**Floor-cleaning robot with an advertising screen**

**Who and why**
- We sell cleaning machines from a catalogue to shopping centres, hotels and schools.
- They clean during opening hours and have no engineers on site. Advertising helps to pay for the machine.

**What it does**
- Sweeps, scrubs and dries hard floors in one pass. Scrubs at least 300 mm wide, and on one side cleans past its own body, along walls.
- Carries at least 8 L of clean water. Dirty water stays apart and is emptied without tools.
- Scrubs for 4.5 hours at 24 V, with a mean draw of 215 W.
- Travels at 0.7 m/s, climbs 7 degree ramps and crosses bevelled sills of 15 mm.
- Shows a picture of at least 16 inches, centred at least 950 mm above the floor.

**Size and mass**
- At most 600 mm wide and 1450 mm high.
- Turns right round between walls 1.1 m apart.
- At most 70 kg empty, for two people and a van.

**Safety**
- Stops when its front touches someone.
- Never drives off a stair.
- Holds on the ramp without power. One person can still push it when its main battery is dead, and it cannot run away.
- A 50 N push at the top, from any side, does not topple it.
- Meets IEC 63327 for automatic commercial floor machines.

**Must fit**
- Our charging dock: two contacts 64 mm apart, 150 mm above the floor, behind the robot. It gives 20 A, and each contact presses with 20 N.

**Environment**
- Indoors, on floors wet with detergent.

**Volume and cost**
- 1,000 a year.
- At most €4,500 to build, with tools spread over five years.

The designer's answer:

**A tall screen on a short base**

The brief asks for two machines that dislike each other: a low scrubber that turns in a narrow aisle, and a screen at chest height. I start with mass and loads. I budget 61 kg empty and add 12 kg for water and litter, so 73 kg rolls. On 7 degrees that pulls back with 73 × 9.81 × sin 7° = 87 N.

The 70 kg limit picks the battery. 4.5 hours at 215 W is 968 Wh. In lead-acid, at about 35 Wh/kg, a 1,024 Wh pack weighs 29 kg and takes the robot to 81 kg. A lithium iron phosphate pack of 25.6 V and 40 Ah weighs 9 kg. It lies flat between the wheels, under the tanks, where it also steadies the arch.

The screen could stand on one central mast. A mast 64 mm wide, 80 mm from the lidar on the lid, would hide 2 × atan(32/80) = 44 degrees of its view, and would stand in the way of the push handle. I use two posts outside the body, 482 mm across the feet. Each hides about 17 degrees. The handle's front edge swings about 425 mm from its hinge and passes the screen's back at about 920 mm, so the housing starts at 939 mm. The picture is 18.5 inches, centred at 1,076 mm, and the top bar ends at 1,290 mm.

Each post is an aluminium extrusion on a steel tube of 30 × 20 × 2, bolted to the frame up to 435 mm. If one tube takes the whole 50 N push sideways, the moment is 50 × 855 = 42,750 N mm. At the drilled section that is about 60 MPa, against 235 for the steel.

**Where the axle goes**

The brief asks for 300 mm of scrubbing. One disc of that diameter needs 300 mm of length, and between the front caster and the drive wheels I have 190. Two rollers, 330 mm long, 64 mm across and turning against each other, fit. They also throw litter into a tray, which a disc cannot do. Each has a 50 W motor above it and a 4:1 toothed belt, and turns at 750 rpm.

The belt cover ends at y = 15, so a 165 mm wheel can stand no further forward than y = 100, where its tread begins at 17.5. Further back is worse. With the axle at y = 200 the side brush would sweep a circle of 1,117 mm and miss the 1.1 m limit. At 100 it sweeps 935 mm, and the solid front corners about 790.

Inboard of each tyre there are 88 mm before the links that carry the tools. A 150 W gearmotor with a brake, some 150 mm long in line with the wheel, does not fit there, so the motors go inside the wheels. Each gives 6 N m. The ramp asks 87 N × 0.0825 m = 7.2 N m of the pair's 12. Spring-applied brakes of 12 N m each hold it three times over. The drum is die-cast aluminium, turned where bearings and magnets sit. The hollow steel axle lets the leads out through a 9 mm bore, and its flats are clamped under the 6 mm chassis.

Two sprung wheels stand 139 mm behind the axle, 4 mm off the floor. They give way by 18 mm, so a ramp does not lift the drive wheels, and then go solid before the robot falls backwards.

**Brushes down, blades down, both able to ride up**

The brush head and the squeegee each hang on parallel links, and a self-locking 200 N screw actuator raises each. The actuator's pin runs in a 22 mm slot, so it only lifts. Springs press the tools down, and a sill can push them up. On a hump, rigid rods would carry the robot on its brushes. The links, brackets and pins are stainless, because detergent reaches them. The squeegee is 457 mm wide behind 330 mm of brush, which leaves a margin in turns.

**Water, air and dirt**

The clean tank stands in the middle, the waste tank behind it and the dust box in front. Each has its own door. The waste tank and dust box slide on rails onto rubber port seals, so nobody handles a hose. One bypass blower draws through either, by way of a diverter. The clean tank holds about 347 × 143 × 194 mm = 9.6 L below its neck, or 9.5 L after its rounded corners. The waste tank holds about 7.7 L up to its level sensor, which then stops the pump.

**What a thousand a year pays for**

The cost aim splits the robot in two. What people see is doubly curved and full of screw bosses. Thermoformed skins would need every boss glued on, so the shells are injection-moulded ABS, 3 mm thick, and five years give 5,000 sets to carry the tools. The frame, which nobody sees, gets no tool: it is laser-cut and bent steel with pressed-in nuts. The brush hood is an aluminium extrusion whose one section holds the tray rails, screw ports and water channel. The clean tank is rotationally moulded, since its simple mould gives a closed body without a weld.

Motors, brakes, actuators, bearings, hinges, sensors, computer, display and batteries are bought.

**Stopping, and being pushed**

The bumper trips after 2 mm and has 8 mm left. Stopping in that from 0.2 m/s takes 0.2²/(2 × 0.008) = 2.5 m/s². The brakes give at most 24 / 0.0825 / 73 = 4 m/s², which takes 5 mm and leaves 15 ms for switch, relays and brakes to act. From full speed no bumper this thin can do it, so the robot slows to 0.2 m/s near anything that it sees. People's safety then hangs on that sight, so the drives pass 0.2 m/s only on the clear signal of a safety-rated scanner at the front. Until one is fitted, the brief's 0.7 m/s is missed. Its price has still to find room in the €4,500, and its body needs a clear view and a taller opening in the front frame, which now leaves 42 mm above the chassis. Two sensors 360 mm up look 50 degrees down and meet the floor 338 mm ahead of the caster.

The stop button has two contacts, and each drops its own relay. Either relay cuts all drives, and the brakes close. To push the robot, you raise the handle and squeeze a bar inside it. That frees the brakes from a small battery of their own, and letting go closes them. If that battery is empty too, nothing frees them, so the raised handle also uncovers a capped socket, through which an outside 24 V supply charges it.

**Leads, assembly, service**

The boards stand behind the front shell, under a cover and away from the hoses. Clips keep the wheel leads off the tyres. The screen's lead enters the arch at 400 mm and climbs inside a post. Tools, wheels and deck go onto the chassis first, then the battery from behind, the front with its boards, the clean tank and frame sides, the lid as one unit, the other shells and the arch. The waste tank, dust box and doors come last. Rollers come out after two screws.

**Check against the brief**

- Scrub width: met, 330 mm. Along walls: met, the side brush reaches 275 mm from the centre line and the body 243.
- One pass, floor left dry: to be tested.
- Clean water: met, 9.5 L. Dirty water apart, no tools: met, though the waste tank cannot take a whole fill; at the pump's 0.2 L/min it can be full in 38 minutes, which the buyer has yet to judge.
- 24 V: met. 215 W and 4.5 hours: to be tested; 95 % of 1,024 Wh gives 216 W for that time and leaves no margin, so what the front scanner and the side brush's 15 W motor, missing from the budget, draw must be saved elsewhere, and full suction cuts it to about 2.8 hours.
- Speed: missed; the motors give 0.8 m/s, but without the front scanner the drives keep to 0.2. Ramp: torque met for the slope alone; rolling and the tools' drag must stay under the (12 − 7.2) / 0.0825 = 58 N left, and grip when wet is to be tested; it takes slopes at 0.4 m/s at most. Sills: to be tested, the 50 mm caster being the doubt; it must grow if it sticks.
- Screen: met, 18.5 inches at 1,076 mm.
- Width: met, 518 mm with bristles. Height: met, 1,290 mm. Turning: met, 935 mm. Mass: met by the budget of 61 kg, to be weighed.
- Stop on contact: to be tested, and only from 0.2 m/s; spring-applied brakes of this size often take longer than 15 ms, and then the bumper needs more travel. Stairs: to be tested, stopping within 338 mm on a wet floor.
- Holding on the ramp: brake torque met, 24 N m against 7.2; grip when wet to be tested. Pushing with a dead main battery: to be tested, about 20 minutes; if the small battery is empty too, the brakes stay on until an outside 24 V supply has charged it through the socket under the handle. Running away: not excluded yet; letting go closes the brakes, but the bar's one contact could weld, so it needs a second.
- 50 N at the top: strength met in the steel tubes, about 60 MPa; the plastic top bar to be tested. Toppling isn't shown: 64.5 N m on 598 N needs the centre of mass 108 mm inside each tipping line, to be worked out and then tested.
- IEC 63327 and life on wet floors: to be tested.
- Dock: spacing and height met, contacts 64 mm apart at 150 mm; their 2 × 20 N met, the brakes holding 24 / 0.0825 = 291 N; 20 A met in the contact blocks, rated at 30 A, and to be tested in the leads and the battery's charge port; docking to be tested, since the guards below them stand about 7 mm further back; the dock's contacts must reach out by more than that, which its drawing has to show.
- Cost: not costed; parts, work and tools need prices before release. The untooled frame, extruded hood and rotationally moulded tank serve it; the front scanner strains it.

Some weak spots stay open. The litter tray holds only about 0.4 L below its sill. The battery comes out only after the rear plate, squeegee lift and waste ports. The buyer has to be asked about both. The squeegee springs' hooks see an estimated 840 MPa when raised, so their life needs a test. The model still lacks the safety-rated front scanner, the taller opening for it and the grip bar's second contact.

design.py (build123d, millimetres) builds the pieces and their assembly, and ends with product, the parts list, where each made piece names the folder of its shop programs. Its other words: bodies: what moves as one, the first standing still; joins: how the copies of a body hold; joints: a tree, each at 0 in the pose drawn; stops: copies that meet at the end of a range; loops: pins that close a linkage; couples: gears, screws, belts and cables; rolls: how it runs on the floor; springs: their two ends; cables: drawn only; order: each copy with the way it comes from, and how far; show: about six seconds of the product at work; along: threaded on before the wire is fixed; carries: the load of its use; yearly: how many are made in a year; spec: the ratings, loads, sizes and flows of such a product; drives: what moves each axis. Part 1 of 5:

FILE: design.py
"""The front is -y, the robot's right is -x."""

import functools
import math
from bisect import bisect

from build123d import *
from build123d.topology.shape_core import SkipClean


X, Y, Z = Vector(1, 0, 0), Vector(0, 1, 0), Vector(0, 0, 1)
SIDES = (-1, 1)
CUT, KEEP = Mode.SUBTRACT, Mode.INTERSECT
FAR, FRONT = 700, -math.pi / 2  # beyond the robot; the bearing of the front

# ---- Skin
WALL = 3
SEAM = 0.8
DRAFT, SHUT_OFF = 1, 3  # the lean of walls, and of edges along which a mould's halves shut on each other
CORNER = WALL / 2  # the radius in a moulding's inside corners
# z, half width, front, rear, fullness of the front and of the rear
HULL = [(30, 214, -266, 262, 5, 4.6), (128, 213, -264, 262, 5, 4.6), (250, 211, -258, 260, 5, 4.6), (350, 209, -250, 257, 5, 4.6),
        (420, 207, -241, 253, 4.8, 4.5), (455, 205, -232, 249, 4.4, 4.3), (475, 199.5, -225, 243, 4.1, 4), (490, 190, -217, 234, 3.9, 3.8),
        (512, 180, -205, 222, 3.5, 3.6), (541, 173, -191, 210, 3, 3.4), (580, 166, -176, 198, 3, 3.3)]
WAIST_Y = 20
SKIRT_Z, RUB_TOP, BUMPER_TOP, SLOT_TOP = 35, 53, 106, 128
RUB_OUT, BUMPER_END = 3.5, -229
BUMPER_LEAD, BUMPER_TRAVEL, BUMPER_TRIP = 7, 10, 2  # it stands ahead of the shell; the travel left after the trip stops the robot from 0.2 m/s
BUMPER_LOW = 41  # below this only the rubber goes on, clear of the swivelling caster
TAB_SIZE, TAB_BEARING = (18, 14, 2), 54
RECESS_X, RECESS_Z = (30, 151), (63, 98)
SLOT_DEPTH = 11
LAMP_RUN, LAMP_Z, LAMP_TURN = (-66, -13), (110, 127), 45  # along the corner
SHOULDER_SEAM = [(-262, 386), (-245, 395), (-218, 409), (-199, 424), (-172, 446), (-140, 462), (-100, 471), (-40, 474)]  # y, z
SHOULDER_Z = SHOULDER_SEAM[-1][1]
DOOR_EDGE = [(-202, SLOT_TOP), (-175, 446)]  # y, z
STRIP_WIDTH, STRIP_Z, STRIP_THICK = 22, (112, 440), 1.6
NOTCH_Z = (284, 319)
DOOR_SEAM_Y, REAR_SEAM_Y, REAR_SEAM_Z, REAR_SKIRT_Z = 27, 188, 206, 107.5
PANEL_HALF, PANEL_Z = 77.5, (253, 380)
GROOVE_PITCH, GROOVE_WIDTH, GROOVE_DEPTH = 13, 1.5, 0.5
GROOVE_FIELDS = [([(-160, 134), (-83, 134), (-83, 390), (-160, 396)], 55), ([(45, 134), (140, 134), (140, 394), (83, 390), (83, 247), (45, 247)], 35)]  # corners (x, z), slant
PANEL_GROOVES = ([(45, 257), (73, 257), (73, 323), (45, 323)], 35)
LOWER_WINDOW_HALF, LOWER_WINDOW_Z, LENS_BAY_HALF, LENS_BAY_Z = 73, (327, 375), 26, (332, 368)
UPPER_WINDOW_HALF, UPPER_WINDOW_Z, BEZEL_Y = 75, (428, 488), -211
PANE_X, WINDOW_FRAME = 42, 4
UPPER_CAMERA_Z, DOWN_CAMERA_HALF, DOWN_CAMERA_Z = 474, 64, (437, 458)
SILL_HALF, SILL_RISE, SILL_RUN = 60, 6, 30
VENT_COUNT, VENT_FEET, VENT_STEP, VENT_SLANT = 10, [(168, 445), (176, 448)], (-1.4, 5), 48
LID = Plane((0, -195, 527), x_dir=X, z_dir=Z.rotate(Axis.X, 6.5))
LEDGE = Plane((0, -210, 502), x_dir=X, z_dir=Z.rotate(Axis.X, 2.5))
LEDGE_WIDTH = 52
ISLAND = (142, -163, 178, 3.1, 3.3)  # half width, front, rear, fullness
TAIL_HALF = 54
TOUCH_HALF, TOUCH_RUN = 91.5, (61, 177)  # along the lid
LIDAR_Y, LIDAR_Z, GUARD_TOP = 125, 572, 617
BUTTON_X, BUTTON_RUN, BUTTON_HOLE = 85, 322, 22.8
SOCKET_X, SOCKET_RUN, SOCKET_HOLE = 161, 262, 12.8  # along the ledge; the raised handle uncovers it
KEY_X, KEY_Z = 11.5, 516
HINGE_Y, HINGE_Z, HINGE_D, HINGE_SWING = 214.5, 534.5, 26, 120
GUARD_PLAN = [(44, 100), (208, 100), (243, 158, 40), (243, 250, 46), (130, 270, 300), (44, 270)]
GUARD_Z = 123

# ---- Arch
HEIGHT = 1290
POST_Y, POST_DEPTH, FOOT_DEPTH = 70, 64, 84
POST_IN, POST_SEAM, POST_Z, POST_CHAMFER = 201, 223, (472, 1160), 8
COVER_OUT = (240, 231.5)
FOOT_OUT, FOOT_Z = 241, (130, 468)
COVER_SCREWS = [(20, 485), (-20, 545), (20, 755), (-20, 1150)]  # y from the post's middle, z
BAR_UNDER, POD_HALF, POD_Z, LENS_HALF, LENS_Z = 1263, 73, 1229, 60, 1243
SCREEN_HALF, SCREEN_Z, SCREEN_Y = 231, (939, 1214), (2, 36)
SCREEN_MID = sum(SCREEN_Z) / 2
VESA = 100  # VESA 100, M4
UPRIGHT_X, UPRIGHT_DEPTH, UPRIGHT_Z = (215, 235), 30, (150, 650)
ANCHOR_Z, FOOT_SCREW_Z, POST_BOLT_Z = (245, 305, 370, 435), (190, 452), (500, 570, 635)
CROSS_BOLT_Z, PLUG_BOLT_Z, BAR_SCREW = (1025, 1100), (1122, 1148), (220, 1174)
RISER_Z, SCREEN_LEAD_Z = 400, 1062  # where the screen's lead enters and leaves the post

# ---- Frame
SHEET, PLATE, HEAVY, BAY_THICK = 2, 3, 4, 1.5
BEND = 2
CHASSIS_Z, CHASSIS_THICK = 98, 6
CHASSIS_TOP = CHASSIS_Z + CHASSIS_THICK
DECK_Z, DECK_TOP = 220, 222
TOP_Z, TOP_TOP = 469, 472
SIDE_X, SIDE_OUT, SIDE_Y, SIDE_FOOT = 188, 191, (-70, 168), 170
WEB_X, WEB_Y = 143, (24, 176)
FRONT_Y, FRONT_HALF, FRONT_TOP = -224, 142, 396
REAR_Y, REAR_HALF = 243, 100

# ---- Running gear
WHEEL_Y, WHEEL_D, TYRE_X = 100, 165, (149, 187)
WHEEL_Z = WHEEL_D / 2
CASTER_Y, CASTER_D, CASTER_TRAIL, CASTER_TOP = -218, 50, 15, 66
TIP_X, TIP_Y, TIP_D = 184, 239, 30  # anti-tip wheels, behind the squeegee
TIP_LIFT, TIP_TRAVEL = 4, 18  # they give way to a ramp of 8 degrees and a sill of 17 mm, and are solid at 9 degrees, before the robot overbalances
SWEEP_X, SWEEP_Y, SWEEP_REACH, TUFTS = -165, -217, 110, 12
ROLLER_Y, ROLLER_D, ROLLER_HALF = (-94, -24), 64, 165
ROLLER_Z = ROLLER_D / 2
HOOD_HALF, HOOD_Y, HOOD_TOP = 168, (-178, 12), 75
HOOD_MID = sum(ROLLER_Y) / 2
MOTOR_Z, PULLEY_TEETH, BELT_PITCH = 99.5, (10, 40), 3  # HTD 3M
TRAY_X, TRAY_Y, TRAY_Z, TRAY_SILL = (-167.8, 162), (-172, -128), (17, 69), 52
BLADE_HALF, BLADE_Y, BLADE_Z, BLADE_RADIUS = 228, (210, 236), (15, 41.8), 900
HOLDER_UNDER, HOLDER_TOP = 42.5, 45
SQUEEGEE_Y = sum(BLADE_Y) / 2
BRUSH_LIFT, SQUEEGEE_LIFT, FLOAT = (-5, 20), (-22, 8), 22  # with its rod at the low end, a tool can still ride 17 mm up over a sill
LINK_HALF, LINK_SPREAD, LINK_LENGTH = 46.5, 24, 75
HANGER_Y, TOOL_PIN_Z = (100, 122), (34, 56)  # brush head, squeegee


# ================================================================ sketches and features


def level(z):
    """Sketch plane in x and y."""
    return Plane.XY.offset(z)


def frontal(y):
    """Sketch plane in x and z that looks to the front."""
    return Plane.XZ.offset(-y)


def lateral(x):
    """Sketch plane in y and z that looks to +x."""
    return Plane.YZ.offset(x)


def outline(corners, inset=0):
    """Sketch of a polygon of (u, v) or (u, v, corner radius); inset moves all edges inward, or each by its own amount."""
    spots, n = [Vector(c[0], c[1]) for c in corners], len(corners)
    hand = math.copysign(1, sum(spots[k - 1].cross(spots[k]).Z for k in range(n)))
    insets = inset if isinstance(inset, list) else [inset] * n
    ways = [(spots[(k + 1) % n] - spots[k]).normalized() for k in range(n)]
    turns = []
    for k, corner in enumerate(corners):
        a, b, da, db = ways[k - 1], ways[k], insets[k - 1] * hand, insets[k] * hand
        sine = a.cross(b).Z
        tip = spots[k] + ((b * da - a * db) / sine if abs(sine) > 1e-9 else Z.cross(a) * da)
        if len(corner) < 3 or not corner[2]:
            turns.append([tip])
            continue
        radius, half = max(corner[2] - math.copysign(1, sine) * (da + db) / 2, 0.5), math.atan2(abs(sine), a.dot(b)) / 2
        run = radius * math.tan(half)
        turns.append([tip - a * run, tip + (b - a).normalized() * radius * (1 / math.cos(half) - 1), tip + b * run])
    edges = []
    for before, turn in zip(turns[-1:] + turns, turns):
        if (turn[0] - before[-1]).length > 1e-6:
            edges.append(Edge.make_line(before[-1], turn[0]))
        if len(turn) == 3:
            edges.append(Edge.make_three_point_arc(*turn))
    face = Face(Wire(edges))
    return face if face.normal_at().Z > 0 else -face


def panel(u0, u1, v0, v1, r=0, inset=0):
    """Sketch of a rectangle with round corners."""
    return outline([(u0, v0, r), (u1, v0, r), (u1, v1, r), (u0, v1, r)], inset)


def disc(u, v, d):
    return Face(Wire.make_circle(d / 2, Plane((u, v, 0))))


def slot(u, v, length, width, angle=0):
    return Pos(u, v) * Rot(0, 0, angle) * panel(-length / 2, length / 2, -width / 2, width / 2, width / 2)


def hexagon(flats):
    return outline([(flats / math.sqrt(3) * math.cos(k * math.pi / 3), flats / math.sqrt(3) * math.sin(k * math.pi / 3)) for k in range(6)])


def symmetric(half):
    """The corners of an outline from those of its right half."""
    return half + [(-c[0], *c[1:]) for c in half[::-1] if c[0]]


def blended(sketch):
    """The sketch with a tangent spline through each of its arcs."""
    return Face(Wire([Edge.make_spline([edge @ 0, edge @ 0.5, edge @ 1], [edge % 0, edge % 1]) if edge.geom_type == GeomType.CIRCLE else edge for edge in sketch.edges()]))


def strip(path, thick=SHEET, radius=BEND):
    """Sketch of bent sheet: path runs along one face, and the metal lies to its left."""
    spots = [Vector(*p) for p in path]
    ways = [(b - a).normalized() for a, b in zip(spots, spots[1:])]
    near, far = [], []
    for k, spot in enumerate(spots):
        a, b = ways[max(k - 1, 0)], ways[min(k, len(ways) - 1)]
        other, sine = spot + Z.cross(a + b) * (thick / (1 + a.dot(b))), a.cross(b).Z
        radii = (0, 0) if abs(sine) < 1e-9 else (radius + thick, radius) if sine > 0 else (radius, radius + thick)
        near.append((spot.X, spot.Y, radii[0]))
        far.append((other.X, other.Y, radii[1]))
    return outline(near + far[::-1])


def facing(spot, way):
    """The place at spot whose z points along way."""
    way = Vector(way).normalized()
    return Plane(spot, x_dir=Y if abs(way.X) > 0.99 else (X - way * way.X).normalized(), z_dir=way).location


def rod(spot, way, d, length, draft=0):
    """A round bar from spot along way, which widens by its draft."""
    plane = Plane(facing(spot, way))
    if not draft:
        return Solid.make_cylinder(d / 2, length, plane)
    ends = ((0, d / 2), (length, d / 2 + length * math.tan(math.radians(draft))))
    return Solid.make_loft([Wire([Edge.make_circle(r, plane.offset(z), start, start + 180) for start in (0, 180)]) for z, r in ends], ruled=True)


def pegs(spots, way, d, length, draft=0, mode=Mode.ADD):
    add([rod(spot, way, d, length, draft) for spot in spots], mode=mode)


def holes(spots, way, d, depth, draft=0):
    pegs(spots, way, d, depth, draft, CUT)


def drill_hole(spot, way, d, depth):
    """The room of a blind hole that ends in the drill's point."""
    return facing(spot, way) * Solid.revolve(Plane.XZ * outline([(0, 0), (d / 2, 0), (d / 2, depth), (0, depth + 0.3 * d)]), 360, Axis.Z)


def pad(x, y, z, r=0, mode=Mode.ADD):
    """An upright block between the given limits."""
    extrude(level(z[0]) * panel(*x, *y, r), z[1] - z[0], mode=mode)


def turned(profile, mode=Mode.ADD):
    """A profile of (radius, z), revolved about z."""
    revolve(Plane.XZ * outline(profile), Axis.Z, mode=mode)


def boss(tip, way, d, pilot, length=70):
    """A cored screw boss that runs from its tip along way into a wall."""
    way = Vector(way)
    with SkipClean():
        return rod(tip, way, d, length, 0.6) - rod(Vector(tip) - way, way, pilot, length + 2, -0.55)


def magnet_boss(tip, way):
    """A boss with the seat of a 10 x 3 magnet."""
    tube = boss(tip, way, 13.4, 8.4, 45)
    with SkipClean():
        return tube - rod(Vector(tip) - Vector(way), way, 10.1, 4)


def well(floor, way, d, inset, draft=2):
    """The well in which a screw's head sinks to floor; way points out of it."""
    return rod(Vector(floor) - Vector(way) * inset, way, d + 2 * inset, 60, draft)


def lofted(sections):
    return Solid.make_loft([section.outer_wire() for section in sections], ruled=True)


def height_on(plane, y):
    return plane.origin.Z + (y - plane.origin.Y) * plane.y_dir.Z / plane.y_dir.Y


def under(plane, by=0):
    """All that lies more than by under a plane."""
    return Solid.extrude(plane.offset(-by) * panel(-FAR, FAR, -FAR, FAR), plane.z_dir * -FAR)


def across(sketch, x0=-FAR, x1=FAR):
    """A sketch in y and z, drawn through the robot from side to side."""
    return Solid.extrude(lateral(x0) * sketch, X * (x1 - x0))


def edges_in(form, plane):
    """The edges of a form that lie in a plane."""
    return [edge for edge in form.edges() if all(abs(plane.to_local_coords(edge.position_at(t)).Z) < 0.01 for t in (0, 0.5, 1))]


def eased(form, plane, radius=CORNER):
    """The form with its edges in a plane rounded."""
    with BuildPart() as part:
        add(form)
        fillet(edges_in(part, plane), radius)
    return part.part


def mirrored(shape):
    with BuildPart() as part:
        add(shape.mirror(Plane.YZ))
    return part.part


# ================================================================ the hull from which the shells are cut


@functools.cache
def hull_row(z):
    """The hull's sizes at a height, on a curve through the rows that never overshoots them."""
    rates = [[(v - u) / (b[0] - a[0]) for u, v in zip(a, b)] for a, b in zip(HULL, HULL[1:])]
    slopes = [rates[0], *([2 * p * q / (p + q) if p * q > 0 else 0 for p, q in zip(a, b)] for a, b in zip(rates, rates[1:])), rates[-1]]
    k = min(max(bisect([row[0] for row in HULL], z) - 1, 0), len(HULL) - 2)
    h = HULL[k + 1][0] - HULL[k][0]
    t = (z - HULL[k][0]) / h
    return [(1 + 2 * t) * (1 - t) ** 2 * a + t * (1 - t) ** 2 * h * p + t * t * (3 - 2 * t) * b + t * t * (t - 1) * h * q
            for a, b, p, q in zip(HULL[k], HULL[k + 1], slopes[k], slopes[k + 1])][1:]


def skin(z, turn, inset=0, rows=hull_row):
    """The point of the skin at a height and a bearing, inset square to the surface."""
    def spot(z, turn):
        half, front, rear, full_front, full_rear = rows(z)
        c, s = math.cos(turn), math.sin(turn)
        depth, full = (rear - WAIST_Y, full_rear) if s > 0 else (WAIST_Y - front, full_front)
        r = (abs(c) ** full + abs(s) ** full) ** (-1 / full)
        return Vector(half * r * c, WAIST_Y + depth * r * s, z)
    normal = (spot(z, turn + 1e-4) - spot(z, turn - 1e-4)).cross(spot(z + 1, turn) - spot(z - 1, turn)).normalized()
    return spot(z, turn) - Vector(normal.X, normal.Y) * (inset / (1 - normal.Z ** 2))


def girth(z, inset=0, rows=hull_row, steps=20):
    """The level section at a height."""
    return Wire([Edge.make_spline([skin(z, math.pi * (half + k / steps), inset, rows) for k in range(steps + 1)],
                                  [Y * (-1) ** half, -Y * (-1) ** half], parameters=list(range(steps + 1))) for half in (0, 1)])


def ring(z, inset=0):
    """Sketch of the hull's plan at a height."""
    face = Pos(0, 0, -z) * Face(girth(z, inset))
    return face if face.normal_at().Z > 0 else -face


@functools.cache
def hull(inset, low=HULL[0][0], high=SHOULDER_Z + 16, step=16):
    count = max(round((high - low) / step), 1)
    return Solid.make_loft([girth(low + (high - low) * k / count, inset) for k in range(count + 1)])


def head(inset):
    return hull(inset, 380, HULL[-1][0], 10)


def rim(inset):
    return hull(inset, 495, HULL[-1][0], 14)


def skirt(inset):
    """The band round the bottom, with its rub strip."""
    rows = [(SKIRT_Z - 4, inset - RUB_OUT + 0.3), (RUB_TOP - 2 - inset / 2, inset - RUB_OUT + 0.3), (RUB_TOP + 2 - inset / 2, inset), (BUMPER_TOP + 4, inset)]
    return Solid.make_loft([girth(z, by) for z, by in rows], ruled=True)


def below_seam(lift=0):
    """Sketch of all that lies under the shoulder's lower edge."""
    spots = [Vector(y, z + lift) for y, z in SHOULDER_SEAM]
    corners = [spots[-1], Vector(FAR, spots[-1].Y), Vector(FAR, -FAR), Vector(-FAR, -FAR), Vector(-FAR, spots[0].Y), spots[0]]
    curve = Edge.make_spline(spots, [(spots[1] - spots[0]).normalized(), X])
    return Face(Wire([curve, *(Edge.make_line(a, b) for a, b in zip(corners, corners[1:]))]))


def door_edge(z, shift=0):
    """The point (y, z) of the seam between the front shell and a side door."""
    (y0, z0), (y1, z1) = DOOR_EDGE
    return y0 + (y1 - y0) * (z - z0) / (z1 - z0) + shift, z


# ================================================================ shells. A form is a shell's outer body; inset by the wall, it is the room inside

FRONT_BOSSES = [(s * x, FRONT_Y - SHEET, z) for s in SIDES for x, z in ((112, 244), (130, 386))]  # above the deck, where a driver reaches them
FRONT_POSTS = [(s * 20, FRONT_Y - SHEET, 160) for s in SIDES]  # they prop the shell against a kick
PANEL_BOSSES = [(s * 64, FRONT_Y - SHEET, z) for s in SIDES for z in (266, 314)]
GUIDE_X, GUIDE_Z, GUIDE_Y = 86, (47, 81), -230  # the bumper's guide posts
GUIDE_THICK, GUIDE_HALF = 5, 22  # their brackets
GUIDE_TIPS = [(s * GUIDE_X, GUIDE_Y + GUIDE_THICK, z) for s in SIDES for z in GUIDE_Z]
GUIDE_WEBS = [Vector(x, y - 32, z) for x, y, z in GUIDE_TIPS if z < RUB_TOP]  # the long posts are cored from both ends, and the rub strip covers the holes
SPRING_SEAT_Y, GUIDE_REACH, VANE_Z = -251, 20, 54
VANE_TIP_Y, SWITCH_DEPTH = GUIDE_Y - BUMPER_TRAVEL - 1, BUMPER_TRAVEL + BUMPER_TRIP + 1
STOP_RIBS = [(-176, -163), (-24, 24), (163, 176)]  # x; they lead a hard knock into the chassis's edge
VANE_X = GUIDE_X - GUIDE_REACH
TRIM_SCREWS = [(-120, -234), (-72, -240), (72, -240), (120, -234)]
DOOR_MAGNETS = [(SIDE_X, -140, 207), (SIDE_OUT, 5, 182), (SIDE_OUT, -55, 420)]
DOOR_PEGS, PEG_HOLE = [(SIDE_X - SHEET - 0.5, -110, 207), (SIDE_X - 0.5, -45, 184)], 8.8  # they carry a door's weight
DUST_STOP, WASTE_STOPS = (179.2, -124, 350), [(s * 106, 233.7, 240) for s in SIDES]  # by these the doors keep the tubs on their seals
SIDE_SCREWS = [(SIDE_OUT, y, z) for y, z in ((45, 182), (150, 182), (150, 420), (45, 340))]
REAR_FACE = REAR_Y + SHEET
REAR_SCREWS = [(s * 85, REAR_FACE, z) for s in SIDES for z in (135, 190)]
REAR_TOP_Y = 232
REAR_MAGNETS = [(s * x, y, z) for s in SIDES for x, y, z in ((40, REAR_FACE, 214), (60, REAR_TOP_Y + PLATE, 461.5))]
CONTACT_X, CONTACT_Z = 32, 150
GUARD_BOSSES = [(225, 168, CHASSIS_TOP), (212, 224, CHASSIS_TOP)]
SHOULDER_BOSSES = [(s * x, y, TOP_TOP) for s in SIDES for x, y in ((142, -105), (140, 125))]
LID_BOSSES = [(s * x, y, round(height_on(LEDGE, y) + 1)) for s in SIDES for x, y in ((118, -100), (131, 60))]
HINGE_FOOT, HINGE_LEAF, LEVER_THICK, LEVER_Z = 521, 6, 8, 536
HINGE_FEET = [(s * 34, y, HINGE_FOOT) for s in SIDES for y in (181, 197)]
STAND_HALF, STAND_Y, STAND_BOLTS = 50, (150, 208), [(s * 63, y) for s in SIDES for y in (158, 200)]
LEVER_EDGE, LEVER_WIDTH, LEVER_RADIUS = [(58, 183), (142.5, 174), (149.5, 50)], 18, 90
LEVER_BOLTS, LEVER_SCREWS = [(66, 191), (78, 190)], [(106, 179), (149, 129), (158, 60)]
HANDLE_BOSSES = [(s * x, y, LEVER_Z + LEVER_THICK) for s in SIDES for x, y in LEVER_SCREWS]
GRIP_Y, GRIP_Z, GRIP_HALF, GRIP_TRAVEL = -178, (508, 517.5), 43, 3  # the hold-to-run switch inside the handle's front
GRIP_BOSSES = [(s * (GRIP_HALF + 9), GRIP_Y, GRIP_Z[1]) for s in SIDES]
PEDESTAL_HALF, PEDESTAL_LONG = 37.6, 42
GUARD_LEG_Y, GUARD_FOOT_X = 20, 31
GUARD_FEET = [(a * GUARD_FOOT_X, LIDAR_Y + b * GUARD_LEG_Y, LIDAR_Z) for a in SIDES for b in SIDES]
PEDESTAL_PADS = [(x, y, round(height_on(LID, y) + 1)) for x, y, _ in GUARD_FEET]
LIDAR_FEET = [(s * 14, LIDAR_Y, LIDAR_Z) for s in SIDES]
BEZEL_BOSSES = [(s * 58, BEZEL_Y + 12, 470) for s in SIDES]
BEZEL_SPRUE, WINDOW_SPRUE, SPRUE_D = (68.5, BEZEL_Y + 12, 474), (0, -243, LOWER_WINDOW_Z[1] - WINDOW_FRAME / 2), 3  # the stubs of the sprues stand free behind both windows


def recess(side, inset):
    """The bay in the bumper's face, deepest at its outer end."""
    (x0, x1), (z0, z1) = RECESS_X, RECESS_Z
    floor = Plane((x0, -264.5 + inset, 0), x_dir=X.rotate(Axis.Z, 8), z_dir=-Y.rotate(Axis.Z, 8))
    bay = Solid.make_loft([(floor * panel(1, 101, z0 + 2, z1 - 2, 7, -inset)).outer_wire(),
                           (frontal(-272) * panel(x0 - 1, x1 + 22, z0 - 1, z1 + 1, 10, -inset)).outer_wire()], ruled=True)
    return bay if side > 0 else bay.mirror(Plane.YZ)


def band(inset):
    return Solid.make_loft([girth(z, inset) for z in (SKIRT_Z - 5, BUMPER_TOP + 4)], ruled=True)


def ahead(form):
    return form.translate(-Y * BUMPER_LEAD)


def bumper_form(inset):
    return ahead(band(inset) - [recess(side, inset) for side in SIDES])


def make_bumper():
    with BuildPart() as ribs:
        middle = CHASSIS_Z + CHASSIS_THICK / 2
        extrude([frontal(BUMPER_END) * panel(*x, middle - 0.7, middle + 0.7) for x in STOP_RIBS], 45, taper=-0.5)
        extrude(level(CHASSIS_Z) * (Pos(0, -BUMPER_TRAVEL) * outline(CHASSIS_PLAN)), CHASSIS_THICK, mode=CUT)
    with BuildPart() as room:
        add(bumper_form(WALL))
        add(ribs.part, mode=CUT)
        add([boss(tip, -Y, 8, 3.6) for tip in GUIDE_TIPS], mode=CUT)
        pegs(GUIDE_WEBS, -Y, 5, 20, mode=CUT)
        for x, _, z in GUIDE_TIPS:  # seats of the springs
            extrude([frontal(SPRING_SEAT_Y) * panel(x + s * 3, x + s * 7.5, z - 0.7, z + 0.7) for s in SIDES], 30, taper=-0.5, mode=CUT)
        for s in SIDES:  # a vane that breaks the switch's beam, and a stop
            extrude(frontal(VANE_TIP_Y) * panel(s * VANE_X - 0.7, s * VANE_X + 0.7, VANE_Z - 4, VANE_Z + 4), 40, taper=-0.5, mode=CUT)
            add(boss((s * (GUIDE_X + GUIDE_REACH), GUIDE_Y - BUMPER_TRAVEL, VANE_Z), -Y, 8, 4.6), mode=CUT)
    with BuildPart() as part:
        add(bumper_form(0))
        plan = symmetric([(FAR, -FAR), (FAR, BUMPER_END), (GUIDE_X + 10, BUMPER_END), (GUIDE_X + 10, WAIST_Y)])  # the guide posts reach further back than the ends
        extrude(level(BUMPER_LOW) * outline(plan), BUMPER_TOP - BUMPER_LOW, mode=KEEP)
        add(room.part, mode=CUT)
        holes([spot - Y * 2 for spot in GUIDE_WEBS], -Y, 4, 20, DRAFT)
    return part.part


def make_rub_strip():
    """The bumper's soft edge."""
    with BuildPart() as part:
        add(ahead(skirt(0)))
        pad((-FAR, FAR), (-FAR, BUMPER_END), (SKIRT_Z, RUB_TOP), mode=KEEP)
        add(ahead(band(-0.1)), mode=CUT)
    return part.part


TRIM_END, TRIM_TOP, TRIM_LIP = -200, SLOT_TOP + 4, 7


def trim_form(inset):
    return Solid.make_loft([girth(CHASSIS_Z, SLOT_DEPTH + inset - 0.3), girth(TRIM_TOP + 3, SLOT_DEPTH + inset + 0.3)], ruled=True)


LED_D, LED_LENGTH, LED_BEARING, LED_Z = 8, 10, 42, 119  # the lamp behind each lens
LED_SPOTS = [skin(LED_Z, FRONT + s * math.radians(LED_BEARING), SLOT_DEPTH + 0.5) for s in SIDES]
LED_WAYS = [(skin(LED_Z, FRONT + s * math.radians(LED_BEARING), SLOT_DEPTH + 10.5) - spot).normalized() for s, spot in zip(SIDES, LED_SPOTS)]


def slot_window_blank():
    with BuildPart() as part:
        add(trim_form(0))
        add(Solid.make_loft([girth(CHASSIS_Z, SLOT_DEPTH + 3.7), girth(TRIM_TOP + 3, SLOT_DEPTH + 2)], ruled=True), mode=CUT)
        extrude(level(CHASSIS_TOP) * (ring(CHASSIS_TOP, TRIM_LIP) - ring(CHASSIS_TOP, SLOT_DEPTH + 6)), 2.5)
        for x, y in TRIM_SCREWS:
            pad((x - 7, x + 7), (y - 17, y + 6), (CHASSIS_TOP, CHASSIS_TOP + 2.5), 3)
        extrude(level(CHASSIS_TOP) * panel(-FAR, FAR, -FAR, TRIM_END), TRIM_TOP - CHASSIS_TOP, taper=DRAFT, mode=KEEP)
        holes([(x, y, CHASSIS_Z) for x, y in TRIM_SCREWS], Z, 4.5, 10)
    return part.part


def make_slot_window():
    """The dark band through which the low lidar looks."""
    with BuildPart() as part:
        add(slot_window_blank())
        add([rod(spot - way * 2, way, LED_D, 6) for spot, way in zip(LED_SPOTS, LED_WAYS)], mode=CUT)
    return part.part


def make_left_lamp():
    """A lens on the slot's corner."""
    with BuildPart() as part:
        add(trim_form(-3))
        add(trim_form(-0.1), mode=CUT)
        (u0, u1), (z0, z1) = LAMP_RUN, LAMP_Z
        corners = [(u0, z1, 1.5), (u0 + 21, z0, 6), (u1, z0, 7), (u1 - 4, z1, 2)]
        extrude(Rot(0, 0, LAMP_TURN) * (frontal(-265) * outline(corners)), 30, mode=KEEP)
    return part.part


def make_right_lamp():
    return mirrored(make_left_lamp())


def panel_opening(inset=0):
    return frontal(-200) * panel(-PANEL_HALF, PANEL_HALF, *PANEL_Z, 10, inset)


def grooves(*fields):
    """The slanting relief on the front."""
    lines = [outline(corners) & (Pos(corners[0][0], z) * Rot(0, 0, slant) * panel(-20, 200, -GROOVE_WIDTH / 2, GROOVE_WIDTH / 2))
             for corners, slant in fields for z in range(42, 390, GROOVE_PITCH)]
    return Compound([Solid.extrude(frontal(-200) * face, Y * -80) for line in lines if line for face in line.faces() if face.area > 15]) - hull(GROOVE_DEPTH)


def make_front_shell():
    """The fine grain between its grooves is etched into the mould"""
    with BuildPart() as room:
        add(hull(WALL))
        add([boss(tip, -Y, 8, 3.4) for tip in FRONT_BOSSES] + [boss(tip, -Y, 10, 6.4) for tip in FRONT_POSTS], mode=CUT)
    with BuildPart() as part:
        add(hull(0))
        add(across(outline([(-FAR, SLOT_TOP), door_edge(SLOT_TOP, -SEAM), door_edge(FAR, -SEAM), (-FAR, FAR)])), mode=KEEP)
        add(across(below_seam(-SEAM * 1.5)), mode=KEEP)
        add(room.part, mode=CUT)
        extrude(panel_opening(), 100, mode=CUT)
        add(grooves(*GROOVE_FIELDS), mode=CUT)
    return part.part


def lower_window_opening(inset=0):
    return frontal(-200) * panel(-LOWER_WINDOW_HALF, LOWER_WINDOW_HALF, *LOWER_WINDOW_Z, 7, inset)


def make_front_panel():
    with BuildPart() as room:
        add(hull(WALL))
        add([boss(tip, -Y, 7, 2.8) for tip in PANEL_BOSSES], mode=CUT)
    with BuildPart() as part:
        extrude(panel_opening(SEAM), 100)
        add(hull(0), mode=KEEP)
        add(room.part, mode=CUT)
        extrude(lower_window_opening(), 100, mode=CUT)
        add(grooves(PANEL_GROOVES), mode=CUT)
    return part.part


def make_lower_window():
    """Three panes, sunk in a frame; the stair sensors look through the outer ones."""
    with BuildPart() as face:
        extrude(lower_window_opening(WINDOW_FRAME), 100)
        add(hull(1.4), mode=CUT)
    with BuildPart() as seams:
        low, high = LOWER_WINDOW_Z[0] + WINDOW_FRAME + 1, LOWER_WINDOW_Z[1] - WINDOW_FRAME - 1
        extrude([frontal(-200) * panel(s * PANE_X - SEAM / 2, s * PANE_X + SEAM / 2, low, high) for s in SIDES], 100)
        add(hull(1.7), mode=CUT)
    with BuildPart() as part:
        extrude(lower_window_opening(0.05), 100)
        add(hull(0.8), mode=KEEP)
        add(hull(WALL + 0.5), mode=CUT)
        add(face.part, mode=CUT)
        add(seams.part, mode=CUT)
        extrude(frontal(-200) * panel(-LENS_BAY_HALF, LENS_BAY_HALF, *LENS_BAY_Z, 6), 100, mode=CUT)
        pegs([WINDOW_SPRUE], -Y, SPRUE_D, 2, DRAFT)
    return part.part


def bezel_form(inset):
    """The box that sinks into the shoulder; its walls open toward the front, and a sill slopes down its floor."""
    sections = [frontal(y) * panel(-UPPER_WINDOW_HALF, UPPER_WINDOW_HALF, *UPPER_WINDOW_Z, 10, inset + by) for y, by in ((BEZEL_Y + 2.5 - inset, 0.6), (BEZEL_Y - 45, -0.6))]
    floor, back = UPPER_WINDOW_Z[0], BEZEL_Y + 5
    sill = [frontal(y) * panel(-half, half, floor - 10, floor + rise, 0, -inset) for y, half, rise in ((back, SILL_HALF + 1, SILL_RISE), (back - SILL_RUN, SILL_HALF, -0.5))]
    return lofted(sections) - lofted(sill)


def make_upper_bezel():
    with BuildPart() as part:
        add(bezel_form(0))
        add(head(0.3), mode=KEEP)
        add(bezel_form(2.3), mode=CUT)
        add([boss(tip, -Y, 6, 2.3, 10.5) for tip in BEZEL_BOSSES])
        pegs([BEZEL_SPRUE], -Y, SPRUE_D, 10.5, DRAFT)
        extrude(frontal(BEZEL_Y + 5) * slot(0, UPPER_CAMERA_Z, 82, 19), 6, mode=CUT)
        extrude(frontal(BEZEL_Y + 5) * panel(-DOWN_CAMERA_HALF, DOWN_CAMERA_HALF, *DOWN_CAMERA_Z, 1, -0.8), 6, mode=CUT)
    return part.part


def shoulder_form(inset):
    return head(inset) & under(LEDGE, inset)


def shoulder_openings():
    """The sensor window and the speaker slots, which one slide forms."""
    dx, dz = VENT_STEP
    vents = [Solid.extrude(frontal(-150) * slot(s * (x + k * dx), z + k * dz, 7, 1.5, s * VENT_SLANT), Y * -125) for s in SIDES for x, z in VENT_FEET for k in range(VENT_COUNT)]
    mouth = [frontal(y) * panel(-UPPER_WINDOW_HALF, UPPER_WINDOW_HALF, *UPPER_WINDOW_Z, 10, by - 0.05) for y, by in ((BEZEL_Y + 2.5, 0.6), (BEZEL_Y - 45, -0.6))]
    return [lofted(mouth), *vents]


def ledge_opening():
    return level(TOP_Z) * ring(512, LEDGE_WIDTH + 5)


def make_shoulder():
    with BuildPart() as room:
        add(eased(shoulder_form(WALL), LEDGE.offset(-WALL)))
        pegs(SHOULDER_BOSSES, Z, 9, 70, 0.6, CUT)
        pegs([(x, y, z - 5) for x, y, z in LID_BOSSES], Z, 10, 4, mode=CUT)
    with BuildPart() as part:
        add(shoulder_form(0))
        add(across(below_seam()), mode=CUT)
        add(room.part, mode=CUT)
        pegs(LID_BOSSES, -Z, 10, 2.5)
        pegs([spot for spot in SHOULDER_BOSSES if spot[1] > 0], Z, 8.9, SHOULDER_Z - TOP_TOP + 1, 0.6)
        extrude(ledge_opening(), 80, mode=CUT)
        holes(SHOULDER_BOSSES, Z, 3.4, 15)
        holes([(x, y, z + 14) for x, y, z in SHOULDER_BOSSES], Z, 4.6, 50, 0.6)
        holes(LID_BOSSES, -Z, 4.6, 8)
        holes([LEDGE.from_local_coords((SOCKET_X, SOCKET_RUN, -WALL / 2)) - Z * 10], Z, SOCKET_HOLE, 20)
        pad((-STAND_HALF - 0.6, STAND_HALF + 0.6), (STAND_Y[0] - 10, STAND_Y[1] + 0.6), (505, 530), mode=CUT)
        add(shoulder_openings(), mode=CUT)
    return part.part


def island(inset, lean=1, room_behind=0):
    """The raised middle of the lid, round which the handle lies."""
    half, front, rear, *full = ISLAND
    return Solid.make_loft([girth(z, inset + by * lean, lambda z: (half, front, rear + room_behind, *full)) for z, by in ((490, -0.9), (590, 0.9))], ruled=True)


def tail(inset):
    return lofted([level(z) * panel(-TAIL_HALF, TAIL_HALF, 140, 260, 0, inset + by) for z, by in ((490, -0.9), (590, 0.9))])


def top_panel_form(inset):
    with BuildPart() as form:
        add(tail(inset))
        add(rim(inset), mode=KEEP)
        add(island(inset))
        add(under(LID, inset), mode=KEEP)
        extrude(LID.offset(-2 - inset) * panel(-TOUCH_HALF, TOUCH_HALF, *TOUCH_RUN, 3, -0.5 - inset), 10, taper=-8, mode=CUT)
    return form.part


PANEL_NOTCHES, HANDLE_NOTCHES = ([sorted((s * inner, s * outer)) for s in SIDES] for inner, outer in ((21, 70), (40, 76)))


def underside_notch(x, y, top, grown):
    """Its sides open downward."""
    return lofted([level(z) * panel(*x, *y, 0, -grown - (top - z) * math.tan(math.radians(SHUT_OFF))) for z in (500, top + grown)])


def hinge_notch(x0, x1, grown=0):
    room = HINGE_D / 2 + 1.5
    return underside_notch((x0, x1), (HINGE_Y - room, 260), HINGE_Z + room, grown)


def tail_gap(grown=0):
    """Where the top panel's tail passes through the handle."""
    return underside_notch((-TAIL_HALF - SEAM, TAIL_HALF + SEAM), (140, 260), LIDAR_Z + 2, grown)


def make_top_panel():
    with BuildPart() as room:
        add(eased(top_panel_form(WALL), LID.offset(-WALL)))
        add([boss(tip, Z, 8, 3.4) for tip in LID_BOSSES], mode=CUT)
        pegs([(x, y, z - 10) for x, y, z in PEDESTAL_PADS], Z, 6, 9, 1, CUT)
    with BuildPart() as part:
        add(top_panel_form(0))
        add(under(LEDGE, -0.3), mode=CUT)
        add(room.part, mode=CUT)
        pegs(PEDESTAL_PADS, -Z, 6, 2.5)
        holes([(x, y, z - 11) for x, y, z in PEDESTAL_PADS], Z, 2.45, 12, -0.55)
        touch = [LID.from_local_coords((0, run)).Y for run in TOUCH_RUN]
        pad((7 - TOUCH_HALF, TOUCH_HALF - 7), (touch[0] + 6, touch[1] - 5), (520, 560), 3, CUT)
        holes([(s * BUTTON_X, LID.from_local_coords((0, BUTTON_RUN, -WALL / 2)).Y, 550) for s in SIDES], Z, BUTTON_HOLE, 30)
        holes([(0, LIDAR_Y, 550)], Z, 16, 30)
        add([hinge_notch(*x) for x in PANEL_NOTCHES], mode=CUT)
    return part.part


def handle_form(inset):
    return (rim(inset) & under(LID, inset)) - island(-2 - inset, -1, 1.2)


KEY_HOLES, KEY_HOLE = [(s * KEY_X, -210, KEY_Z) for s in SIDES], (4, 16)  # for the keys' leads


def handle_blank():
    with BuildPart() as room:
        add(eased(handle_form(WALL), LID.offset(-WALL)))
        add([boss(tip, Z, 8, 3.4) for tip in HANDLE_BOSSES] + [boss(tip, Z, 6, 2.3, 20) for tip in GRIP_BOSSES], mode=CUT)
    with BuildPart() as part:
        add(handle_form(0))
        add(under(LEDGE, -1.2), mode=CUT)
        add(room.part, mode=CUT)
        fillet(part.faces().filter_by(LID).sort_by(SortBy.AREA)[-1].outer_wire().edges(), CORNER + WALL)
        add(tail_gap(), mode=CUT)
        add([hinge_notch(*x) for x in HANDLE_NOTCHES], mode=CUT)
    return part.part


def make_handle():
    """The ring round the lid; it swings up and back, and locks there, to push the robot by hand. The brakes are off only while the hand squeezes the bar inside it."""
    with BuildPart() as part:
        add(handle_blank())
        holes(KEY_HOLES, Y, *KEY_HOLE)
    return part.part


def pedestal_form(inset):
    with BuildPart() as form:
        extrude(level(LIDAR_Z - inset) * panel(-PEDESTAL_HALF, PEDESTAL_HALF, LIDAR_Y - PEDESTAL_LONG, LIDAR_Y + PEDESTAL_LONG, 14, inset), 20, -Z, taper=-3)
    return form.part


def make_lidar_pedestal():
    with BuildPart() as room:
        add(eased(pedestal_form(2.2), level(LIDAR_Z - 2.2), 1.1))
        add([boss(tip, Z, 6, 3.4, 20) for tip in PEDESTAL_PADS], mode=CUT)
    with BuildPart() as part:
        add(pedestal_form(0))
        add(under(LID, -0.1), mode=CUT)
        add(room.part, mode=CUT)
        holes(GUARD_FEET, -Z, 3.4, 2.3)
        holes(LIDAR_FEET, -Z, 3.4, 4)
        holes([(0, LIDAR_Y, LIDAR_Z)], -Z, 14, 4)
    return part.part


def flank_form(inset):
    """The hull with the rub strip along its bottom."""
    return hull(inset) + (skirt(inset - 0.02) - skirt(inset + 8) & Solid.make_box(FAR, FAR, RUB_TOP + 2 - inset / 2, Plane((-FAR / 2, -FAR / 2, 0))))


def door_outline(inset=0):
    """Sketch of a side door; low down it reaches forward to the bumper."""
    nose = BUMPER_END + BUMPER_TRAVEL + 1
    return outline([(nose, SKIRT_Z), (DOOR_SEAM_Y - SEAM, SKIRT_Z), (DOOR_SEAM_Y - SEAM, FAR), door_edge(FAR), door_edge(SLOT_TOP), (door_edge(SLOT_TOP)[0], BUMPER_TOP + 6), (nose, BUMPER_TOP)], inset)


def side_door(notched):
    with BuildPart() as room:
        add(flank_form(WALL))
        add([magnet_boss(tip, X) for tip in DOOR_MAGNETS] + [boss(tip, X, 8, 4) for tip in (*DOOR_PEGS, DUST_STOP)], mode=CUT)
    with BuildPart() as part:
        add(flank_form(0))
        add(across(door_outline(), 150), mode=KEEP)
        add(across(below_seam(-SEAM * 1.5)), mode=KEEP)
        add(room.part, mode=CUT)
        if notched:
            add(finger_notch(), mode=CUT)
    return part.part


def finger_notch():
    return across(outline([door_edge(NOTCH_Z[0], -3), (*door_edge(NOTCH_Z[0], 9), 3), (*door_edge(NOTCH_Z[1], 9), 3), door_edge(NOTCH_Z[1], -3)]), 150)


def make_left_door():
    """Uncovers the tray, the rollers and the filler."""
    return side_door(False)


def make_right_door():
    """Uncovers the dust box."""
    return mirrored(side_door(True))


def edge_strip(notched):
    with BuildPart() as part:
        add(across(outline([door_edge(STRIP_Z[0], 2.5), door_edge(STRIP_Z[0], STRIP_WIDTH), door_edge(STRIP_Z[1], STRIP_WIDTH), door_edge(STRIP_Z[1], 2.5)]), 150))
        add(hull(-STRIP_THICK), mode=KEEP)
        add(hull(-0.1), mode=CUT)
        if notched:
            add(finger_notch(), mode=CUT)
    return part.part


def make_left_strip():
    return edge_strip(False)


def make_right_strip():
    return mirrored(edge_strip(True))


def tab_place(side):
    outer, inner = (skin((SKIRT_Z + RUB_TOP) / 2 - 1, FRONT + side * math.radians(TAB_BEARING), by - RUB_OUT) for by in (0.15, 10))
    return Plane(outer, x_dir=Z.cross(outer - inner), z_dir=outer - inner).location


def make_door_tab():
    """The grip on a side door's lower front corner."""
    length, height, thick = TAB_SIZE
    with BuildPart() as part:
        extrude(panel(-length / 2, length / 2, -height / 2, height / 2, 2), thick, taper=5)
    return part.part


def side_shell_form(inset):
    return flank_form(inset) - [well(Vector(tip) + X * WALL, X, 10, inset) for tip in SIDE_SCREWS]


def side_shell_outline(inset=0):
    return outline([(DOOR_SEAM_Y, SKIRT_Z), (140, SKIRT_Z), (140, REAR_SKIRT_Z, 10), (REAR_SEAM_Y - SEAM, REAR_SKIRT_Z), (REAR_SEAM_Y - SEAM, SHOULDER_Z - SEAM * 1.5), (DOOR_SEAM_Y, SHOULDER_Z - SEAM * 1.5)], inset)


def make_left_shell():
    with BuildPart() as part:
        add(side_shell_form(0))
        add(across(side_shell_outline(), 150), mode=KEEP)
        add(side_shell_form(WALL), mode=CUT)
        holes(SIDE_SCREWS, X, 4.5, WALL + 1)
        holes([(SIDE_X, POST_Y, z) for z in ANCHOR_Z], X, 18, 40)
        holes([(SIDE_X, POST_Y, RISER_Z)], X, 14, 40)
    return part.part


def make_right_shell():
    return mirrored(make_left_shell())


def rear_shell_form(inset):
    return hull(inset) - [well(Vector(tip) + Y * WALL, Y, 10, inset) for tip in REAR_SCREWS]


def make_rear_shell():
    with BuildPart() as part:
        add(rear_shell_form(0))
        pad((-FAR, FAR), (REAR_SEAM_Y, FAR), (REAR_SKIRT_Z, REAR_SEAM_Z - SEAM), mode=KEEP)
        add(rear_shell_form(WALL), mode=CUT)
        holes(REAR_SCREWS, Y, 4.5, WALL + 1)
        extrude([frontal(FAR) * panel(s * CONTACT_X - 21, s * CONTACT_X + 21, CONTACT_Z - 13, CONTACT_Z + 13, 3) for s in SIDES], FAR, mode=CUT)
        extrude([frontal(FAR) * slot(s * 130, 140 + 9 * k, 44, 4) for s in SIDES for k in range(6)], FAR, mode=CUT)  # cooling air
    return part.part


def make_rear_door():
    """Uncovers the waste tank"""
    with BuildPart() as room:
        add(hull(WALL))
        add([magnet_boss(tip, Y) for tip in REAR_MAGNETS] + [boss(tip, Y, 8, 4) for tip in WASTE_STOPS], mode=CUT)
    with BuildPart() as part:
        add(hull(0))
        pad((-FAR, FAR), (REAR_SEAM_Y, FAR), (REAR_SEAM_Z, SHOULDER_Z - SEAM * 1.5), mode=KEEP)
        add(room.part, mode=CUT)
        extrude(frontal(FAR) * slot(0, 430, 90, 22), FAR, mode=CUT)  # finger grip
    return part.part


def guard_form(inset):
    rows = [(SKIRT_Z - 2, inset), (GUARD_Z - 3 - inset, inset + 3), (GUARD_Z - inset, inset + 5)]
    return lofted([level(z) * outline(GUARD_PLAN, [0, by, by, by, by, 0]) for z, by in rows])


def guard_keep(grown=0):
    return lofted([level(z) * panel(48, FAR, 125, FAR, 0, (z - SKIRT_Z) * math.tan(math.radians(SHUT_OFF)) - grown) for z in (SKIRT_Z, GUARD_Z + 5)])


def make_left_guard():
    """Wraps the squeegee's end."""
    with BuildPart() as room:
        add(guard_form(WALL))
        add([boss(tip, Z, 8, 3.4, 30) for tip in GUARD_BOSSES], mode=CUT)
    with BuildPart() as part:
        add(guard_form(0))
        add(guard_keep(), mode=KEEP)
        add(room.part, mode=CUT)
        extrude(level(GUARD_Z - 8) * ring(GUARD_Z, -0.6), 12, mode=CUT)
    return part.part


def make_right_guard():
    return mirrored(make_left_guard())

def make_lidar_guard():
    """A cap on four leaning legs."""
    half = [(GUARD_FOOT_X + 5, LIDAR_Z), (23, LIDAR_Z), (20, GUARD_TOP - SHEET)]
    with BuildPart() as part:
        for s in SIDES:
            extrude(frontal(s * GUARD_LEG_Y + 4.5) * strip(symmetric(half)[::-1]), 9)
        extrude(level(GUARD_TOP - SHEET) * outline(symmetric([(15, -30, 8), (15, -13), (30, -13, 8), (30, 13, 8), (15, 13), (15, 30, 8)])), SHEET)
        holes([(x, y - LIDAR_Y, z) for x, y, z in GUARD_FEET], Z, 3.2, SHEET)
    return part.part


# ================================================================ arch. Pieces of a post are built for the +x side, about the post's middle plane

POST_BACK = UPRIGHT_X[0]
COVER_WALL = 2.5
CROSS_Z, CROSS_THICK, CROSS_END = (1010, 1138), 3, POST_Y + 14
SCREEN_LEAD_X = 170
PLUG_THICK, BAR_FLOOR = 10, 2
BAR_JOINTS = [(s * x, z, gap) for s in SIDES for x, z, gap in ((*BAR_SCREW, UPRIGHT_DEPTH / 2), (150, 1270, 0), (86, 1279, 0))]
STROBE_Z, STROBE_Y, STROBE_HOLES = 1266, POST_Y - 20, 43
VESA_SPOTS = [(a * VESA / 2, SCREEN_Y[1], SCREEN_MID + b * VESA / 2) for a in SIDES for b in SIDES]


POST_TAPS = [(POST_BACK, -X, POST_BOLT_Z, 5, 9), (POST_BACK, -X, PLUG_BOLT_Z, 4, 8), (POST_IN, X, CROSS_BOLT_Z, 5, 9)]  # face, way, heights, thread, depth


def post_section():
    """Two cells beside a solid web that takes the threads."""
    half, c = POST_DEPTH / 2, POST_CHAMFER
    side = [(POST_IN, half - c, 2), (POST_IN + c, half, 2), (POST_SEAM, half, 0.5), (POST_SEAM, half - 2.5, 0.5), (POST_BACK, half - 2.5, 0.5)]
    cell = [(POST_IN + 2.5, 5, 1), (POST_IN + 2.5, half - c - 1, 1), (POST_BACK - 4, half - 3.5, 0.6), (POST_BACK - 4, 5, 1)]
    return outline(side + [(x, -y, r) for x, y, r in side[::-1]]) - [outline([(x, s * y, r) for x, y, r in cell]) for s in SIDES]


def make_post():
    with BuildPart() as part:
        extrude(level(POST_Z[0]) * post_section(), POST_Z[1] - POST_Z[0])
        holes([(POST_IN, y, z) for y, z in COVER_SCREWS], X, 3.2, POST_BACK - POST_IN)
        for x, way, heights, d, depth in POST_TAPS:
            holes([(x, 0, z) for z in heights], way, d, depth)
        holes([(POST_IN, 0, SCREEN_LEAD_Z)], X, 14, POST_BACK - POST_IN)
    return part.part


def make_upright():
    """Steel tube 30 x 20 x 2; the screws' heads lie inside it."""
    with BuildPart() as part:
        extrude(level(UPRIGHT_Z[0]) * (panel(*UPRIGHT_X, -UPRIGHT_DEPTH / 2, UPRIGHT_DEPTH / 2, 3) - panel(*UPRIGHT_X, -UPRIGHT_DEPTH / 2, UPRIGHT_DEPTH / 2, 3, 2)), UPRIGHT_Z[1] - UPRIGHT_Z[0])
        for heights, d, head_d in ((ANCHOR_Z, 6.6, 11.5), (POST_BOLT_Z, 5.5, 10.5)):
            holes([(UPRIGHT_X[0], 0, z) for z in heights], X, d, 3)
            holes([(UPRIGHT_X[1], 0, z) for z in heights], -X, head_d, 3)
        holes([(UPRIGHT_X[1], 0, z) for z in FOOT_SCREW_Z], -X, 3.3, 3)
        holes([(UPRIGHT_X[0], 0, RISER_Z)], X, 14, 3)
    return part.part


SPACER_D, SPACER_LENGTH = 16, POST_BACK - SIDE_OUT


def make_arch_spacer():
    with BuildPart() as part:
        Cylinder(SPACER_D / 2, SPACER_LENGTH, align=(Align.CENTER, Align.CENTER, Align.MIN))
        chamfer(part.edges().filter_by(GeomType.CIRCLE), 0.5)
        holes([(0, 0, 0)], Z, 6, SPACER_LENGTH)
    return part.part


FOOT_EDGE = [(214.5, FOOT_Z[0]), (207.2, 445), (204, FOOT_Z[1])]  # x, z: it follows the body's flank


def foot_form(inset):
    half = FOOT_DEPTH / 2
    side = [(-half, FOOT_Z[0], 16), (half, FOOT_Z[0], 16), (half, FOOT_Z[1], 6), (-half, FOOT_Z[1], 6)]
    shell = lofted([lateral(x) * outline(side, inset + by) for x, by in ((200, -0.5), (FOOT_OUT - 3 - inset / 2, 0.6), (FOOT_OUT - inset, 3.2 - inset / 2))])
    return shell - [well((UPRIGHT_X[1] + COVER_WALL, 0, z), X, 9, inset) for z in FOOT_SCREW_Z]


def inside_foot(by=0):
    (x0, z0), middle, (x1, z1) = [(x + by, z) for x, z in FOOT_EDGE]
    return Solid.extrude(frontal(FAR / 2) * outline([(0, 0), (x0, 0), (x0, z0), middle, (x1, z1), (x1, FAR), (0, FAR)]), -Y * FAR)


def foot_notch(grown=0):
    """Where the upright passes through the foot's top."""
    end, half = UPRIGHT_X[1] + 0.5, UPRIGHT_DEPTH / 2 + 0.6
    mouth = half + (end - 200) * math.tan(math.radians(SHUT_OFF))
    return Solid.extrude(level(FOOT_Z[1] - 6) * outline([(200, -mouth), (end, -half), (end, half), (200, mouth)], -grown), Z * 10)


def make_post_foot():
    with BuildPart() as part:
        add(foot_form(0))
        add(foot_form(COVER_WALL), mode=CUT)
        add(inside_foot(), mode=CUT)
        holes([(UPRIGHT_X[1], 0, z) for z in FOOT_SCREW_Z], X, 4.5, 4)
        add(foot_notch(), mode=CUT)
    return part.part


def cover_face(z):
    return COVER_OUT[0] + (COVER_OUT[1] - COVER_OUT[0]) * (z - POST_Z[0]) / (POST_Z[1] - POST_Z[0])


def cover_form(inset):
    half, low, high = POST_DEPTH / 2, POST_Z[0] - 1 - inset, POST_Z[1] + 1 + inset
    section = outline([(205, -half - 0.6), (cover_face(low), 0.6 - half, 5), (cover_face(low), half - 0.6, 5), (205, half + 0.6)], [inset, inset, inset, -inset - 1])
    return Solid.extrude(level(low) * section, Vector(cover_face(high) - cover_face(low), 0, high - low))


def make_post_cover():
    with BuildPart() as room:
        add(cover_form(COVER_WALL))
        add([boss((POST_BACK, y, z), X, 6, 2.4, 30) for y, z in COVER_SCREWS], mode=CUT)
    with BuildPart() as part:
        add(cover_form(0))
        pad((POST_BACK - 1, FAR), (-FAR, FAR), POST_Z, mode=KEEP)
        add(room.part, mode=CUT)
        for s in SIDES:
            pad((200, POST_SEAM + 0.3), sorted((s * 26, s * 40)), (0, HEIGHT), mode=CUT)
    return part.part


def make_bar_plug():
    """Joins a leg of the top bar to its post"""
    with BuildPart() as part:
        pad((POST_BACK, POST_BACK + PLUG_THICK), (-UPRIGHT_DEPTH / 2, UPRIGHT_DEPTH / 2), (PLUG_BOLT_Z[0] - 10, BAR_SCREW[1] + 8))
        holes([(POST_BACK, 0, z) for z in PLUG_BOLT_Z], X, 4.5, PLUG_THICK)
        holes([(BAR_SCREW[0], -UPRIGHT_DEPTH / 2, BAR_SCREW[1])], Y, 3.8, UPRIGHT_DEPTH)
    return part.part


def bar_form(side, inset, corner=0):
    """Half of the top bar with its pod; the inner edge is bevelled."""
    low, out, depth = POST_Z[1] - 5, COVER_OUT[1], POST_DEPTH / 2
    inner = [(POST_IN, low), (POST_IN, BAR_UNDER, 92), (POD_HALF, BAR_UNDER, 3), (POD_HALF, POD_Z, 28)]
    corners = [(out, low), (out, HEIGHT, 123), (-out, HEIGHT, 123), (-out, low), *((-c[0], *c[1:]) for c in inner), *inner[::-1]]
    rows = [(-inset, inset, inset), (depth - 9 - 0.4 * inset, 0.8 + inset, 0.8 + inset), (depth - inset, 1.6 + inset, 9 + 0.4 * inset)]
    form = lofted([frontal(POST_Y + side * y) * outline(corners, [outer] * 3 + [-inset] + [bevel] * 7 + [-inset]) for y, outer, bevel in rows])
    if corner:
        knee, face = (edges_in(form, frontal(POST_Y + side * y)) for y, _, _ in rows[1:])
        form = form.fillet(corner, face + [edge for edge in knee if edge.bounding_box().max.Z < BAR_UNDER + 9 and abs(edge.center().X) < POST_IN + 9])
    if side < 0:
        seat = frontal(POST_Y - depth + 2.5 + inset)
        form -= Solid.extrude(seat * panel(-LENS_HALF, LENS_HALF, LENS_Z, HEIGHT + 20, 12, -0.8 * inset), -Y * 10)
        return form.fillet(corner, ShapeList(edges_in(form, seat)).sort_by(Axis.Z)[-1:]) if corner else form
    return form - [well((x, POST_Y + gap + BAR_FLOOR, z), Y, 7.2, 0.8 * inset, 1) for x, z, gap in BAR_JOINTS]


def make_bar_front():
    with BuildPart() as room:
        add(bar_form(-1, COVER_WALL, COVER_WALL / 2))
        add([boss((x, POST_Y - gap, z), -Y, 7, 2.9, 40) for x, z, gap in BAR_JOINTS], mode=CUT)
        add([boss((s * STROBE_HOLES, STROBE_Y, STROBE_Z), -Y, 5, 1.8, 12) for s in SIDES], mode=CUT)
    with BuildPart() as part:
        add(bar_form(-1, 0))
        add(room.part, mode=CUT)
        add(under(level(POST_Z[1] + 0.3)), mode=CUT)
        extrude(frontal(STROBE_Y) * panel(-36, 36, STROBE_Z - 9, STROBE_Z + 9, 3), 20, mode=CUT)
    return part.part


def make_bar_rear():
    with BuildPart() as part:
        add(bar_form(1, 0))
        add(bar_form(1, COVER_WALL, COVER_WALL / 2), mode=CUT)
        add(under(level(POST_Z[1] + 0.3)), mode=CUT)
        holes([(x, POST_Y + gap, z) for x, z, gap in BAR_JOINTS], Y, 3.8, 4)
    return part.part


def make_pod_lens():
    with BuildPart() as part:
        extrude(frontal(POST_Y - POST_DEPTH / 2 + 2.5) * outline([(-LENS_HALF, LENS_Z, 12), (LENS_HALF, LENS_Z, 12), (LENS_HALF, HEIGHT - 0.4, 2), (-LENS_HALF, HEIGHT - 0.4, 2)], 0.8), 2.3, taper=3)
    return part.part


GLASS, SCREEN_LIP, SCREEN_GAP = 2, 2, 1  # the glass lies within a lip, and stands free of the housing, which grows more with heat
LEDGE_Y, LEDGE_STEP, GLASS_FOAM = SCREEN_Y[0] + GLASS + SCREEN_GAP, 5, (5, 1.5)  # foam on a ledge bears the glass's edge all round
DISPLAY_BACK = SCREEN_Y[0] + GLASS + 11
DISPLAY_BOLTS = [(a * 180, DISPLAY_BACK, SCREEN_MID + b * 105) for a in SIDES for b in SIDES]
PLAYER_X = (62, 155)
PLAYER_BOLTS = [(x, SCREEN_Y[1] - WALL, SCREEN_MID) for x in (PLAYER_X[0] + 13, PLAYER_X[1] - 13)]
ANTENNA = Vector(144, SCREEN_Y[1] - WALL - 1, SCREEN_Z[1] - 30)  # on the plastic back, above the cross plate


def screen_form(inset):
    rows = [(LEDGE_Y + 1 - inset, LEDGE_STEP + inset), (SCREEN_Y[1] - 14 - 0.4 * inset, LEDGE_STEP + 1 + inset), (SCREEN_Y[1] - inset, 12 + 0.4 * inset)]
    shell = lofted([frontal(y) * panel(-SCREEN_HALF + by, SCREEN_HALF - by, SCREEN_Z[0] + by, SCREEN_Z[1] - by, 6 - inset) for y, by in rows])
    return shell - [well(Vector(spot) + Y * WALL, Y, 10, inset) for spot in DISPLAY_BOLTS]


def screen_outline(inset):
    return panel(-SCREEN_HALF, SCREEN_HALF, *SCREEN_Z, 6, inset)


def screen_rim(inset, back):
    """The lip, from the glass's face back to a depth."""
    return lofted([frontal(y) * screen_outline(inset + (y - SCREEN_Y[0]) * math.tan(math.radians(DRAFT))) for y in (SCREEN_Y[0], back)])
